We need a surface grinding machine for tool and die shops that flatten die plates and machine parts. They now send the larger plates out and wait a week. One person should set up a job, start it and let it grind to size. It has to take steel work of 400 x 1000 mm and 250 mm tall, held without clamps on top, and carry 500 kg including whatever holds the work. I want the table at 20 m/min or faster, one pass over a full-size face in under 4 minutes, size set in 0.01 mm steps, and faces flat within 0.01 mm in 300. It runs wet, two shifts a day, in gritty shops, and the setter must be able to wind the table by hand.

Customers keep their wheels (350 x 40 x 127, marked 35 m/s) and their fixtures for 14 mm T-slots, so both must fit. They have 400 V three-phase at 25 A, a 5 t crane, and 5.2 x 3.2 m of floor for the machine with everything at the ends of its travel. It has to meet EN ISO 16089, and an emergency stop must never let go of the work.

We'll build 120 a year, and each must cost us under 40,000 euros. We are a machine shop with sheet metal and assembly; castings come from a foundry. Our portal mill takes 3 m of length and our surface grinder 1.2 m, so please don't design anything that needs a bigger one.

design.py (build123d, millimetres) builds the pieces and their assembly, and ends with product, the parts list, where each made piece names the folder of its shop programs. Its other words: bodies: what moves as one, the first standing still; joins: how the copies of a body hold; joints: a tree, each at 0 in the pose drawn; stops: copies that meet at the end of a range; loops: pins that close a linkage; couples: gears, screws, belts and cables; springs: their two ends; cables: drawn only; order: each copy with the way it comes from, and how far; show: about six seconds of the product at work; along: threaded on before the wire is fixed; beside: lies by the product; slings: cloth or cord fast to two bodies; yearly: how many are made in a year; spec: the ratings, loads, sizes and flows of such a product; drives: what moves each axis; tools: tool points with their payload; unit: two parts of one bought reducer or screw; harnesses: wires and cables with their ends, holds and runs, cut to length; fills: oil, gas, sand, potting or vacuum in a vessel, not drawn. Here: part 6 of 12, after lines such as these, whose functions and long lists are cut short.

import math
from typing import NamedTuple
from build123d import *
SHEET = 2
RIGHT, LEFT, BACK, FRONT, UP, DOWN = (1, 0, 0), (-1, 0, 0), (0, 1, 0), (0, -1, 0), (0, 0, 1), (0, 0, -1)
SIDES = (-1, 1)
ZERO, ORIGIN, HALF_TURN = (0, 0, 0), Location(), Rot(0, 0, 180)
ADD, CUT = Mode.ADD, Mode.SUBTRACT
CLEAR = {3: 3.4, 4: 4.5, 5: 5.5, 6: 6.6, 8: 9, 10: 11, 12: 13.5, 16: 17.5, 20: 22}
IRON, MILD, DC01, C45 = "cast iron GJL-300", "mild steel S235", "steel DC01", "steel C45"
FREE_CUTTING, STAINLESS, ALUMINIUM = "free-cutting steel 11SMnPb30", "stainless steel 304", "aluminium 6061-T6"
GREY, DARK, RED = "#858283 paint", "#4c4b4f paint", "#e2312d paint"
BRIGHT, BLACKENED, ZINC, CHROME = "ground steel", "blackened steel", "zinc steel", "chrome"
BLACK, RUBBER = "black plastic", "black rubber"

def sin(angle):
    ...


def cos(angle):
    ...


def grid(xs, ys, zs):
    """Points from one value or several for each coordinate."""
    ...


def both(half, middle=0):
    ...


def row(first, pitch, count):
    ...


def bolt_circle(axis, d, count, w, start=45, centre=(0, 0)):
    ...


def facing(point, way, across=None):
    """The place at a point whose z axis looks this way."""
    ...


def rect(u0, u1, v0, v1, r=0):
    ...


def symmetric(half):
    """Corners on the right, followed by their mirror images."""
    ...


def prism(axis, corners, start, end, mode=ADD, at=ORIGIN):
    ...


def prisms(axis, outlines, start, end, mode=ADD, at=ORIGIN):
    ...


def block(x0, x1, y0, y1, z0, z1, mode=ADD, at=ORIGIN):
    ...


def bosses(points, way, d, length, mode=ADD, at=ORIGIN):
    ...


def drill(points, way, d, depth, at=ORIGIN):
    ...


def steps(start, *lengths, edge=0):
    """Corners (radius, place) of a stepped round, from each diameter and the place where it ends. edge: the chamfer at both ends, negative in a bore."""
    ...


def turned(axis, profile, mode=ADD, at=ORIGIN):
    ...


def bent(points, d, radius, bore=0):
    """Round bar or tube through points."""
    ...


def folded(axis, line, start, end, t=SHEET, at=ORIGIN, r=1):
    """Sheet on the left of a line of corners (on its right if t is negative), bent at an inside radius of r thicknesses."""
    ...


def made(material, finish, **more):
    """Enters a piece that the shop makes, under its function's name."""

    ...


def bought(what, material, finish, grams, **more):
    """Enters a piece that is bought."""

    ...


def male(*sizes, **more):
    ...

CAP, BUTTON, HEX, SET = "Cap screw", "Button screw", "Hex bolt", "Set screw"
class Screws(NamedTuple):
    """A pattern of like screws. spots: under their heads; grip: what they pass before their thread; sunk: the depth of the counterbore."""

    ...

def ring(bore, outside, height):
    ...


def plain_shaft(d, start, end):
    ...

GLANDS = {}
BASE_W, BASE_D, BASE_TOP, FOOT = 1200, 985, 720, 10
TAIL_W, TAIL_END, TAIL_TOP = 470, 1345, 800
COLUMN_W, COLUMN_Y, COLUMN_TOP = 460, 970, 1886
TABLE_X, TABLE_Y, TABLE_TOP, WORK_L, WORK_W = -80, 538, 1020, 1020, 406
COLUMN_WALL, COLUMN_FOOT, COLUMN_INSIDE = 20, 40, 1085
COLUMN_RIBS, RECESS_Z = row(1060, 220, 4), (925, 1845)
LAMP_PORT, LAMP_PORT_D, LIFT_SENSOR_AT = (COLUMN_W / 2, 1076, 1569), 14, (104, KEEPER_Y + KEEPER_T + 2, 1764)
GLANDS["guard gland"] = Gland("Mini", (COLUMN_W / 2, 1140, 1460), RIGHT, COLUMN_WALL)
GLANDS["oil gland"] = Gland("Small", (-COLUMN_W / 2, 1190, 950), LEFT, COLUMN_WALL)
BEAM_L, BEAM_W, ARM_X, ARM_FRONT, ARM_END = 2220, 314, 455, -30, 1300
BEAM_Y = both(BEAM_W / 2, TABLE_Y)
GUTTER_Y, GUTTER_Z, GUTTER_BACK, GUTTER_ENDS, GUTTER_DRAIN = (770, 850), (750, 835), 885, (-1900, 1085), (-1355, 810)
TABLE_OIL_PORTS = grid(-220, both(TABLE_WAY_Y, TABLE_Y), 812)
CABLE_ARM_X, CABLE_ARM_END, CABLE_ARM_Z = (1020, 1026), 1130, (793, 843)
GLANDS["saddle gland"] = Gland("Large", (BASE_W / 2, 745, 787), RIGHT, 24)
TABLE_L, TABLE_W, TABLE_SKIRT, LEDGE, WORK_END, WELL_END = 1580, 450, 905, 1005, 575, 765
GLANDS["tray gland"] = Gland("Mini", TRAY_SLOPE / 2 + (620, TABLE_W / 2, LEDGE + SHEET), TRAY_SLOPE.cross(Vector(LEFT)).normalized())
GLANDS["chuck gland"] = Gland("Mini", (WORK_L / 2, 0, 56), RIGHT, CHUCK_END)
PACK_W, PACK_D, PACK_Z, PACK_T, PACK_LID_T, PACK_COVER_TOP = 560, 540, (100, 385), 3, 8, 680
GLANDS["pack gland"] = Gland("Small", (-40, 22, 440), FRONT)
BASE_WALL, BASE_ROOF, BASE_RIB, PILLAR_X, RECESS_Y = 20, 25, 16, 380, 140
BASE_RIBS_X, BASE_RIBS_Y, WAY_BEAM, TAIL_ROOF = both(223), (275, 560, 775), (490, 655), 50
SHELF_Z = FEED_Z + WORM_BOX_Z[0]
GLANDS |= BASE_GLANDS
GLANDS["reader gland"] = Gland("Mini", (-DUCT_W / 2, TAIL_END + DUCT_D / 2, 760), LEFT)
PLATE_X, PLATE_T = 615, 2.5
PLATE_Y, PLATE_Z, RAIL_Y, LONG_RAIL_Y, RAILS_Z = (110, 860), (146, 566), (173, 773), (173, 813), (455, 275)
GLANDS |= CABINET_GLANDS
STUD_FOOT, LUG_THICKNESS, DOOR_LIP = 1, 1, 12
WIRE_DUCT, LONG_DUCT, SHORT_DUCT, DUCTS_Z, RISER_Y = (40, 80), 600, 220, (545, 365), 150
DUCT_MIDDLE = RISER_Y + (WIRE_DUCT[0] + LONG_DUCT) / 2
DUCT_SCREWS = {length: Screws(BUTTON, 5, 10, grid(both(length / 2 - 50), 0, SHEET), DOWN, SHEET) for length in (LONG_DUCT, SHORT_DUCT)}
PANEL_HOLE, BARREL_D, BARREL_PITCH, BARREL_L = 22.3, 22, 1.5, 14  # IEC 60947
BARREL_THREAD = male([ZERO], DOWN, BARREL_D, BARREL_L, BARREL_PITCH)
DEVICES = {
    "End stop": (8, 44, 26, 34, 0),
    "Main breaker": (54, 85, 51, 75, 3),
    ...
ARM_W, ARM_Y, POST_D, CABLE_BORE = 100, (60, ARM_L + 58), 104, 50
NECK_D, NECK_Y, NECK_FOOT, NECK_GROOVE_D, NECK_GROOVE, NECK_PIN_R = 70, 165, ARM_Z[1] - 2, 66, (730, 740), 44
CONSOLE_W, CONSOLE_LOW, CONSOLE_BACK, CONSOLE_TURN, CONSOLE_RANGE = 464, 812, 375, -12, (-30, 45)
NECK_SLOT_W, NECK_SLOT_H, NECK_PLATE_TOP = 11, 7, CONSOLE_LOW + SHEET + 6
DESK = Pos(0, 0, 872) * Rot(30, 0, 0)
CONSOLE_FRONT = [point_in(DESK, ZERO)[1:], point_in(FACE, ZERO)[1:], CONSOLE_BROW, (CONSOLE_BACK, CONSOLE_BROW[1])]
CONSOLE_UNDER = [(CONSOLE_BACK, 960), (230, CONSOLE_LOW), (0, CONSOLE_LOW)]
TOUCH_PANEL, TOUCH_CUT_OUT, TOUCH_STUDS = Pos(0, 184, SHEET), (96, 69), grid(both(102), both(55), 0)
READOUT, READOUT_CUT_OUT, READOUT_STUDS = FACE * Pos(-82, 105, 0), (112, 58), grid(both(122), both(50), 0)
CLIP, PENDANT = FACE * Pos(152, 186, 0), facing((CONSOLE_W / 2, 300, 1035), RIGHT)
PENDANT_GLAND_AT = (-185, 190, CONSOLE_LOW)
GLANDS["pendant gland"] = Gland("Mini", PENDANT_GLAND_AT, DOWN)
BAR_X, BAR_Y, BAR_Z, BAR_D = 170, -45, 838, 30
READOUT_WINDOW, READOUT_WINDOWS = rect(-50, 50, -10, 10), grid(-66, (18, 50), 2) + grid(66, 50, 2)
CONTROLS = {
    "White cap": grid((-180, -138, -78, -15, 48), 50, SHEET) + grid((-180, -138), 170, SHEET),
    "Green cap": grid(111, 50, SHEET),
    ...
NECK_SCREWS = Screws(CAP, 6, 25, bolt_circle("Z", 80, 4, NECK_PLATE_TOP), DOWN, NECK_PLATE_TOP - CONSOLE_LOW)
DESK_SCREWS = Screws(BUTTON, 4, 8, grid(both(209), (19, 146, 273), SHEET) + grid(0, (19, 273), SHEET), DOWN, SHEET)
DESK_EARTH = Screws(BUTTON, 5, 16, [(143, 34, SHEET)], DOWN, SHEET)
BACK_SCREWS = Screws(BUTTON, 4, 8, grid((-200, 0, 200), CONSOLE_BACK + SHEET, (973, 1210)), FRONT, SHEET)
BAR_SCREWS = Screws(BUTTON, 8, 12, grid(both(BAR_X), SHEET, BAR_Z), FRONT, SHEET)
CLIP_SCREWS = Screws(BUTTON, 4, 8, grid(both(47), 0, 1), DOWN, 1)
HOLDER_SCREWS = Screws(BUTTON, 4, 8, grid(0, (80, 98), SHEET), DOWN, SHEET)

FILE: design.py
@made(MILD, GREY)
def make_neck_plate():
    """It takes a lean on the grab bar from the console's sides to the neck."""
    with BuildPart() as plate:
        block(*both(CONSOLE_W / 2 - SHEET), *both(POST_D / 2 + 2), CONSOLE_LOW + SHEET, NECK_PLATE_TOP)
        drill([PENDANT_GLAND_AT], UP, 36, NECK_SCREWS.grip, Pos(0, -NECK_Y, 0))
        drill([(0, 0, NECK_PLATE_TOP)], DOWN, CABLE_BORE, NECK_SCREWS.grip)
        NECK_SCREWS.clear()
    return plate.part


@made(DC01, GREY)
def make_console_shell():
    with BuildPart() as shell:
        folded("X", [(0, CONSOLE_LOW + SHEET), *CONSOLE_FRONT, (CONSOLE_BACK, 1200)], *both(CONSOLE_W / 2 - SHEET), -SHEET)
        prism("Z", rect(-200, 200, 27, 265, 5), -SHEET, 0, CUT, DESK)
        prism("Z", rect(*both(READOUT_CUT_OUT[0] + 0.5), *both(READOUT_CUT_OUT[1] + 0.5)), -SHEET, 0, CUT, READOUT)
        drill(READOUT_STUDS, DOWN, CLEAR[4], SHEET, READOUT)
        BAR_SCREWS.clear()
        for screws in (DESK_SCREWS.moved(DESK), CLIP_SCREWS.moved(CLIP), BACK_SCREWS):
            screws.clinch()
    return shell.part


@made(DC01, GREY)
def make_console_floor():
    with BuildPart() as floor:
        folded("X", [(CONSOLE_BACK, 983), *CONSOLE_UNDER], *both(CONSOLE_W / 2 - SHEET), -SHEET)
        drill([(0, NECK_Y, CONSOLE_LOW)], UP, CABLE_BORE, SHEET)
        GLANDS["pendant gland"].cut()
        NECK_SCREWS.clear(Pos(0, NECK_Y, 0))
        BACK_SCREWS.clinch()
    return floor.part


def console_side(s):
    corners = [(*corner, 2 * SHEET) for corner in CONSOLE_FRONT + CONSOLE_UNDER[:-1]] + CONSOLE_UNDER[-1:]
    prism("X", corners, s * (CONSOLE_W / 2 - SHEET), s * CONSOLE_W / 2)


@made(DC01, GREY)
def make_console_left():
    with BuildPart() as side:
        console_side(-1)
    return side.part


@made(DC01, GREY)
def make_console_right():
    with BuildPart() as side:
        console_side(1)
        HOLDER_SCREWS.clinch(PENDANT)
    return side.part


@made(DC01, GREY)
def make_console_back():
    with BuildPart() as back:
        prism("Y", rect(*both(CONSOLE_W / 2), 963, 1219, 3), CONSOLE_BACK, CONSOLE_BACK + SHEET)
        BACK_SCREWS.clear()
    return back.part


@made("aluminium 5052-H32", "aluminium")
def make_desk_plate():
    with BuildPart() as plate:
        prism("Z", rect(-217, 217, 12, 280, 3), 0, SHEET)
        prism("Z", rect(*both(TOUCH_CUT_OUT[0] + 0.5), *both(TOUCH_CUT_OUT[1] + 0.5)), -SHEET, 0, CUT, TOUCH_PANEL)
        drill(TOUCH_STUDS, DOWN, CLEAR[4], SHEET, TOUCH_PANEL)
        drill([p for points in CONTROLS.values() for p in points], DOWN, PANEL_HOLE, SHEET)
        DESK_SCREWS.clear()
        DESK_EARTH.clear()
    return plate.part


@bought("bridge handle 30, 340 centres, tapped M8", "PA6-GF30", "#e2212d plastic", 380, threads=BAR_SCREWS.threads())
def make_grab_bar():
    with BuildPart() as bar:
        bent([(s * BAR_X, y, BAR_Z) for s, y in ((-1, 0), (-1, BAR_Y), (1, BAR_Y), (1, 0))], BAR_D, 18)
        BAR_SCREWS.tap()
    return bar.part


PANEL_STUD_L, TOUCH_DEPTH, READOUT_DEPTH, CONTACT_DEPTH = 9, 39, 42, 46
SCREEN = rect(-77, 77, -41, 46)


def panel_unit(half, cut_out, studs, front, depth):
    prism("Z", rect(*both(half[0]), *both(half[1]), 5), 0, front)
    block(*both(cut_out[0]), *both(cut_out[1]), -depth, 0)
    bosses(studs, DOWN, 4, PANEL_STUD_L)


@bought("touch panel 7 inch, cut-out 193 x 139, 24 V", "PC", "#3b4046 plastic", 750, threads=male(TOUCH_STUDS, DOWN, 4, PANEL_STUD_L))
def make_touch_panel():
    with BuildPart() as panel:
        panel_unit((107, 79), TOUCH_CUT_OUT, TOUCH_STUDS, 6, TOUCH_DEPTH)
        prism("Z", SCREEN, 4.5, 6, CUT)
    return panel.part


@bought("touch panel 7 inch, cut-out 193 x 139, 24 V", "glass", "black glass", 50)
def make_touch_screen():
    with BuildPart() as screen:
        prism("Z", SCREEN, 4.5, 5.7)
    return screen.part


@bought("position readout, 2 axes, panel mounting, 24 V", "PC", "#55555a plastic", 900, threads=male(READOUT_STUDS, DOWN, 4, PANEL_STUD_L))
def make_readout():
    with BuildPart() as readout:
        panel_unit((131, 75), READOUT_CUT_OUT, READOUT_STUDS, 3, READOUT_DEPTH)
        for point in READOUT_WINDOWS:
            prism("Z", READOUT_WINDOW, 0, 1, CUT, Pos(point))
    return readout.part


@bought("tinted display window 100 x 20 x 1, self-adhesive", "PC", "#2b2a1e plastic", 2)
def make_readout_window():
    with BuildPart() as window:
        prism("Z", READOUT_WINDOW, 0, 1)
    return window.part


@bought("position readout, 2 axes, panel mounting, 24 V", "silicone rubber", "#ece6d2 plastic", 25)
def make_keypad():
    keys = grid(row(21, 18, 6), row(-24, 17, 4), 0) + grid(row(-51, 18, 10), (-58, -41), 0) + grid(1, (18, 50), 0)
    with BuildPart() as pad:
        prisms("Z", [rect(*both(6.5, x), *both(6.5, y), 2) for x, y, _ in keys], 3, 4.5)
        prisms("Z", [rect(*both(0.6, x), -58, top) for x, top in [(x, 27) for x in row(21, 18, 6)] + [(1, 50)]] + [rect(-51, 111, *both(0.6, y)) for y in (-58, -41)], 3, 3.3)
    return pad.part


BEZEL_D, BEZEL_H, CAP_D = 29.5, 13, 24


def barrel(depth=CONTACT_DEPTH):
    bosses([ZERO], DOWN, BARREL_D, BARREL_L)
    block(-7.5, 7.5, -7.5, 7.5, -depth, 0)


def bezel():
    with BuildPart() as body:
        barrel()
        turned("Z", [(0, 0), (BEZEL_D / 2, 0), (BEZEL_D / 2, BEZEL_H, 1.5), (CAP_D / 2, BEZEL_H), (CAP_D / 2, 6), (0, 6)])
    return body.part


PUSH_BUTTON, SELECTOR, EMERGENCY_STOP = "industrial push button 22 mm, flush, 1 NO", "selector switch 22 mm, 3 positions, 2 NO", "emergency stop 22 mm, mushroom 40, 2 NC"


@bought(PUSH_BUTTON, ALUMINIUM, "aluminium", 34, threads=BARREL_THREAD)
def make_push_button():
    return bezel()


@bought(PUSH_BUTTON, "PC", "white plastic", 3)
def make_white_cap():
    return plain_shaft(CAP_D, 6, BEZEL_H)


@bought(PUSH_BUTTON, "PC", "#0a8a48 plastic", 3)
def make_green_cap():
    return plain_shaft(CAP_D, 6, BEZEL_H)


@bought(SELECTOR, ALUMINIUM, "aluminium", 36, threads=BARREL_THREAD)
def make_selector():
    return bezel()


@bought(SELECTOR, "PA6", BLACK, 5)
def make_selector_knob():
    with BuildPart() as knob:
        turned("Z", steps(6, (CAP_D, BEZEL_H + 1)))
        prism("X", [(-12, BEZEL_H + 1), (12, BEZEL_H + 1), (11, 28, 2), (-11, 25, 2)], -3, 3)
    return knob.part


@bought(EMERGENCY_STOP, ALUMINIUM, "aluminium", 45, threads=BARREL_THREAD)
def make_emergency_stop():
    return bezel()


@bought(EMERGENCY_STOP, "PC", "#e2312d plastic", 14)
def make_stop_mushroom():
    with BuildPart() as mushroom:
        turned("Z", [(0, 6), (CAP_D / 2, 6), (CAP_D / 2, 19), (20, 19), (20, 24, 2), (8, 27, 20), (0, 27)])
    return mushroom.part


@bought("yellow disc 45 for an emergency stop", "PC", "#f2b313 plastic", 1)
def make_stop_disc():
    return ring(PANEL_HOLE, 45, 0.5)


@bought("potentiometer 10 kOhm with knob, 22 mm", "PA6", BLACK, 30, threads=BARREL_THREAD)
def make_potentiometer():
    with BuildPart() as knob:
        barrel()
        turned("Z", steps(0, (28, 4), (26, 19), edge=1))
        drill(bolt_circle("Z", 28, 10, 4), UP, 5, 15)
    return knob.part


@bought("flashing buzzer 22 mm, 24 V", "PC", "#c4101e plastic", 20, threads=BARREL_THREAD)
def make_buzzer():
    with BuildPart() as buzzer:
        barrel()
        turned("Z", [(0, 0), (BEZEL_D / 2, 0), (BEZEL_D / 2, 16, 2), (0, 16)])
        drill([(0, 0, 16)], DOWN, 2, 3)  # sound hole
    return buzzer.part


@bought("blanking plug 22 mm", "PA6", BLACK, 6, threads=BARREL_THREAD)
def make_blanking_plug():
    with BuildPart() as plug:
        barrel(BARREL_L)
        turned("Z", [(0, 0), (BEZEL_D / 2, 0), (BEZEL_D / 2, 3, 2), (0, 3)])
    return plug.part


@bought("clipboard clip 110", MILD, CHROME, 30)
def make_paper_clip():
    with BuildPart() as clip:
        prism("Z", rect(-55, 55, -11, 11, 4), 0, CLIP_SCREWS.grip)
        prism("X", [(-10, 1), (9, 1), (9, 10, 4), (0, 10, 4), (-10, 3)], -40, 40)
        CLIP_SCREWS.clear()
    return clip.part


@made(DC01, "black paint")
def make_pendant_holder():
    with BuildPart() as holder:
        folded("X", [(107, 0), (-68, 0), (-68, 26)], -24, 24, -SHEET)
        prisms("Z", [rect(s * 11, s * 40, 68, 120, 4) for s in SIDES], 0, SHEET, CUT)
        prism("Y", rect(-9, 9, 9, 40, 4), -68, -60, CUT)
        HOLDER_SCREWS.clear()
    return holder.part


PENDANT_LEAD, CORD_COIL = (0, -112, 18), (-310, -786)


@bought("handwheel pendant 68 x 134, 100 pulses, 5 V", "ABS", "#2e2d2f plastic", 260)
def make_pendant():
    with BuildPart() as pendant:
        prism("Z", rect(-34, 34, -66, 66, 16), SHEET, 34)
        fillet(pendant.edges().filter_by(Axis.Z, reverse=True), 4)
        bosses(grid(both(16), 42, 34), UP, 16, 14)
        turned("Y", [(0, -66), (7, -66), (4, PENDANT_LEAD[1]), (0, PENDANT_LEAD[1])], at=Pos(0, 0, PENDANT_LEAD[2]))
    return pendant.part


@bought("handwheel pendant 68 x 134, 100 pulses, 5 V", "rubber PU", RUBBER, 130)
def make_pendant_cord():
    top, low = CORD_COIL
    with BuildPart() as cord:
        turns = [(r, y + dy) for y in range(top, low, -7) for r, dy in ((6, 0), (10.5, -2), (10.5, -5))]
        turned("Y", [(0, PENDANT_LEAD[1]), (2.8, PENDANT_LEAD[1]), (2.8, top), *turns, (6, low), (0, low)], at=Pos(0, 0, PENDANT_LEAD[2]))
    return cord.part


@bought("handwheel pendant 68 x 134, 100 pulses, 5 V", ALUMINIUM, "aluminium", 110)
def make_pendant_dial():
    with BuildPart() as dial:
        turned("Z", steps(34, (60, 44), (46, 58), edge=1), at=Pos(0, -22, 0))
        bosses([(0, -6, 58)], UP, 9, 16)
    return dial.part


# ---------------------------------------------------------------- The circuit, and what holds its wiring


def phases(k):
    return f"{k}L1 {k}L2 {k}L3"


def windings(k):
    return f"U{k} V{k} W{k}"


# By rail: the device, the nets of its upper terminals, and those of its lower ones.
# The stop button or the guard's switch drops SAFE, which feeds contactors, valve and the servo's enable, and STO1 and STO2, either of which takes the servo's torque away; G2 keeps the work until DEMAG.
# RESET reaches A2 through the break contacts of K1 to K3 and of both halves of K4. Each coil of K4 is fed through the other's break contact. A tripped protector drops WELL.
RESET_LOOP, TRIP_LOOP = ("RESET", "RESET1", "RESET2", "RESET3"), ("+24V", "WELL1", "WELL2", "WELL3", "WELL4")
SWITCHGEAR = [
    {
        "Q1": ("Main breaker", phases(1), phases(2)),
        **{f"Q{k + 1}": ("Motor protector", f"{phases(2)} {TRIP_LOOP[k - 1]}", f"{phases(k + 2)} {TRIP_LOOP[k]}") for k in (1, 2, 3, 4)},  # spindle, oil pump, coolant pump, cross feed
        "F1": ("Control breaker", "2L1 2L2", "7L1 7L2"),
        "F2": ("Branch breaker", "8L 8N", "9L 9N"),
        "F3": ("Branch breaker", "8L 8N", "11L 11N"),
        "Q6": ("Motor protector", f"{windings(3)} WELL4", f"{windings(6)} WELL"),  # separator
        **{f"K{k}": ("Contactor", f"{phases(k + 2)} COIL{k} {RESET_LOOP[k - 1]}", f"{windings(k)} 0V {RESET_LOOP[k]}") for k in (1, 2, 3)},
        "K4": ("Reversing contactor", f"{phases(6)} INWARD OUTWARD COIL4 COIL5 RESET3 RESET4", f"{windings(4)} COIL4 COIL5 0V RESET4 READY"),
    },
    {
        "X1": ("Terminal block", "L1 L2 L3 PE PE 9L 9N PE"),
        "A1": ("Controller", "+24V 0V SAFE RESET COIL1 COIL2 COIL3 INWARD OUTWARD SHIFT1 SHIFT2 LIGHT STROKE1 STROKE2 WELL HOLD DEMAG FORCE HELD PULSE DIR"),
        "A2": ("Safety relay", "+24V2 0V READY SAFE STO1 STO2"),
        "X2": ("Small terminals", f"{windings(1)} PE {windings(3)} PE"),
        "X3": ("Small terminals", "7L1 7L2 8L 8N 10L 10N PE CHUCK1 CHUCK2 PE"),
        "G2": ("Chuck rectifier", "10L 10N +24V 0V HOLD DEMAG FORCE HELD CHUCK1 CHUCK2"),
        "K5": ("Output relays", "SAFE +24V3 0V SHIFT1 SHIFT2 LIGHT"),
        "X4": ("Small terminals", f"+24V 0V STROKE1 +24V 0V STROKE2 PE {windings(6)}"),
        "G1": ("Power supply", "11L 11N PE +24V 0V +24V2 +24V3"),
        "X5": ("Small terminals", f"{windings(4)} PE {windings(2)} PE PE"),
    },
]
FIELD_SIDES = {tag: nets for tag, (_, nets) in SWITCHGEAR[1].items()} | {"K5": "LAMP 0V VALVE1 0V VALVE2 0V"}
ENTRIES = ([], [])  # into each long duct
for k, devices in enumerate(SWITCHGEAR):
    y = RAIL_Y[0] + 1 + DEVICES["End stop"][0]
    for tag, (kind, *faces) in devices.items():
        width, *_, poles = DEVICES[kind]
        for n, standing in enumerate(faces):
            ENTRIES[k + n].append(y + width / poles * len(standing.split()) / 2)
        y += width

# Tie mounts by piece: the place, the way out of the face, the way of the bundle, and the bundle's diameter
MOUNT_H, SILL, LINTEL, TRUNK_Z = 6, 230, 560, 165
TRUNK_Y = {"trunk 1": (300, 16), "trunk 2": (470, 20), "trunk 3": (620, 27), "trunk 4": (800, 27)}
MOUNTS = {
    "Mounting plate-1": {name: ((PLATE_X + PLATE_T, y, TRUNK_Z), RIGHT, BACK, d) for name, (y, d) in TRUNK_Y.items()},

    "Base-1": {
        "right rib": ((BASE_RIBS_X[1], 875, SILL), UP, LEFT, 29),
        "left rib": ((BASE_RIBS_X[0], 875, SILL), UP, LEFT, 14),
        "tail": ((50, BASE_D - BASE_WALL / 2, SILL), UP, FRONT, 26),
        **{f"left bay {k + 1}": ((-350, y, SILL), UP, FRONT, 8) for k, y in enumerate(BASE_RIBS_Y[::-1])},
        "right bay 1": ((440, BASE_RIBS_Y[2], SILL), UP, FRONT, 8),
        "right bay 2": ((460, BASE_RIBS_Y[1], SILL), UP, FRONT, 8),
        "left riser": ((-135, TAIL_END - BASE_WALL, 620), FRONT, DOWN, 14),
        "right riser": ((135, TAIL_END - BASE_WALL, 620), FRONT, DOWN, 12),
        "front lintel": ((450, BASE_RIBS_Y[0], LINTEL), DOWN, FRONT, 5),
        "oil feed": ((-440, BASE_RIBS_Y[0], LINTEL), DOWN, FRONT, 4),
        **{f"oil {name}": ((x, BASE_RIBS_Y[1], LINTEL), DOWN, FRONT, d) for name, x, d in (("left", -440, 8), ("middle", 0, 4), ("right", 440, 4))},
        **{f"oil rib {k + 1}": ((x, 668, LINTEL), DOWN, RIGHT, d) for k, (x, d) in enumerate(zip(BASE_RIBS_X, (12, 4)))},
        "oil rear 1": ((-80, BASE_RIBS_Y[2], LINTEL), DOWN, BACK, 10),
        "oil rear 2": ((-80, BASE_D - BASE_WALL / 2, 520), DOWN, BACK, 10),
        "oil shelf": ((-80, 1220, SHELF_Z - 38), DOWN, BACK, 10),
        "oil riser": ((-70, TAIL_END - BASE_WALL, 620), FRONT, UP, 10),
    },
    "Column-1": {
        "left wall": ((-195, TAIL_END - COLUMN_WALL, 1250), FRONT, UP, 13),
        "left loop": ((COLUMN_WALL - COLUMN_W / 2, 1278, 1330), RIGHT, UP, 13),
        "right wall": ((COLUMN_W / 2 - COLUMN_WALL, 1290, 1000), LEFT, UP, 12),
        "right top": ((COLUMN_W / 2 - COLUMN_WALL, 1300, 1380), LEFT, UP, 12),
        "lamp clip": ((COLUMN_W / 2 - COLUMN_WALL, 1260, LAMP_PORT[2]), LEFT, FRONT, 9),
        "top clip": ((COLUMN_W / 2 - COLUMN_WALL, 1135, 1650), LEFT, UP, 5),
        "guard clip": ((COLUMN_W / 2, 995, 1525), RIGHT, (0, cos(20), -sin(20)), 6),
        **{f"oil column {k + 1}": ((-180, 1160, z + 8), RIGHT, UP, 4) for k, z in enumerate(COLUMN_RIBS[:3])},
    },
    "Saddle-1": {
        "beam right": ((265, BEAM_Y[1], 840), BACK, LEFT, 15),
        "beam left": ((-60, BEAM_Y[1], 840), BACK, LEFT, 12),
        "roof": ((-150, TABLE_Y, TABLE_OIL_PORTS[0][2]), DOWN, FRONT, 12),
        "chuck loop": ((570, 790, GUTTER_Z[1]), UP, RIGHT, 6),
        "motor tie": ((200, 590, TABLE_OIL_PORTS[0][2]), DOWN, FRONT, 7),
        "oil arm 1": ((-ARM_X, 1285, 822), RIGHT, DOWN, 8),
        "oil arm 2": ((-ARM_X, 995, 785), RIGHT, FRONT, 8),
        "oil roof": ((-380, 590, TABLE_OIL_PORTS[0][2]), DOWN, FRONT, 8),
    },
    "Right gutter-1": {"gutter": ((870, GUTTER_Y[1], 805), BACK, RIGHT, 17)},
    "Cable arm-1": {"arm root": ((CABLE_ARM_X[0], 985, 830), LEFT, BACK, 17), "arm end": ((CABLE_ARM_X[0], CABLE_ARM_END - 15, 812), LEFT, (0, -cos(70), sin(70)), 17)},
    "Table-1": {"table": ((700, TABLE_W / 2, 975), BACK, RIGHT, 6)},
    "Oil tank-1": {f"pack tie {k + 1}": ((PACK_W / 2 - 20, 0, z), FRONT, RIGHT, 10) for k, z in enumerate((120, 268))},
    "Touch panel-1": {name: ((u, 135, SHEET - TOUCH_DEPTH), DOWN, RIGHT, 9) for name, u in zip(("desk left", "desk right"), both(80))},
}


BONDED_ON = ("Mounting plate-1", "Oil tank-1", "Touch panel-1")  # all other mounts are screwed on
MOUNT_SCREW = Screws(BUTTON, 4, 8, [(0, 0, 2)], DOWN, 2)


def mount_screws(on):
    return [MOUNT_SCREW.moved(facing(*place[:3])) for place in MOUNTS[on].values()]


@bought("cable tie saddle 20 x 20, for an M4 screw or for bonding with epoxy", "PA6", BLACK, 2)
def make_tie_mount():
    with BuildPart() as mount:
        prism("Z", rect(-10, 10, -10, 10, 2), 0, MOUNT_SCREW.grip)
        block(-5, 5, -9, 9, MOUNT_SCREW.grip, MOUNT_H)
        block(-3, 3, -9, 9, MOUNT_SCREW.grip, MOUNT_H - 2, CUT)
        drill(MOUNT_SCREW.spots, UP, 8, MOUNT_H)
        MOUNT_SCREW.clear()
    return mount.part


@bought("weld stud M5 x 12", MILD, "copper", 2, threads=male([(0, 0, STUD_FOOT)], UP, 5, 11))
def make_earth_stud():
    with BuildPart() as stud:
        turned("Z", steps(0, (6.5, STUD_FOOT), (5, 12)))
    return stud.part


def wire_duct(length, entries):
    """Its fingers are broken out where bundles enter."""
    (width, height), sill = WIRE_DUCT, 16
    with BuildPart() as duct:
        prism("X", symmetric([(width / 2, 0), (width / 2, sill), (width / 2 - 1.5, sill), (width / 2 - 1.5, SHEET)]), *both(length / 2))
        fingers = [x for x in row(5 - length / 2, 10, length // 10) if all(abs(x - entry) > 14 for entry in entries)]
        prisms("Z", [rect(*both(3, x), s * width / 2, s * (width / 2 - 1.5)) for x in fingers for s in SIDES], sill, height)
        DUCT_SCREWS[length].clear()
    return duct.part


def duct_lid(length):
    w, height = WIRE_DUCT[0] / 2, WIRE_DUCT[1]
    with BuildPart() as lid:
        prism("X", symmetric([(w, height + 1.5), (w, height), (w - 1.5, height), (w - 1.5, height - 4), (w - 3, height - 4), (w - 3, height)]), *both(length / 2))
    return lid.part


@bought("slotted wiring duct 40 x 80, 600 long", "PVC", "grey plastic", 120)
def make_long_duct():
    return wire_duct(LONG_DUCT, [y - DUCT_MIDDLE for y in ENTRIES[0] + ENTRIES[1]])


@bought("slotted wiring duct 40 x 80, 220 long", "PVC", "grey plastic", 60)
def make_rising_duct():
    return wire_duct(SHORT_DUCT, [z + s * 5 - sum(DUCTS_Z) / 2 for z in DUCTS_Z for s in SIDES])


@bought("clip-on lid for a 40 duct, 600 long", "PVC", "grey plastic", 60, flexible=True)
def make_long_duct_lid():
    return duct_lid(LONG_DUCT)


@bought("clip-on lid for a 40 duct, 220 long", "PVC", "grey plastic", 22, flexible=True)
def make_short_duct_lid():
    return duct_lid(SHORT_DUCT)


# ---------------------------------------------------------------- Fitting, in the order of assembly

PLACES, BODIES, JOINS, HOLDS = {}, {"base": []}, [], {}
OUT, MIDDLE = "along its own z", (0, None, None)
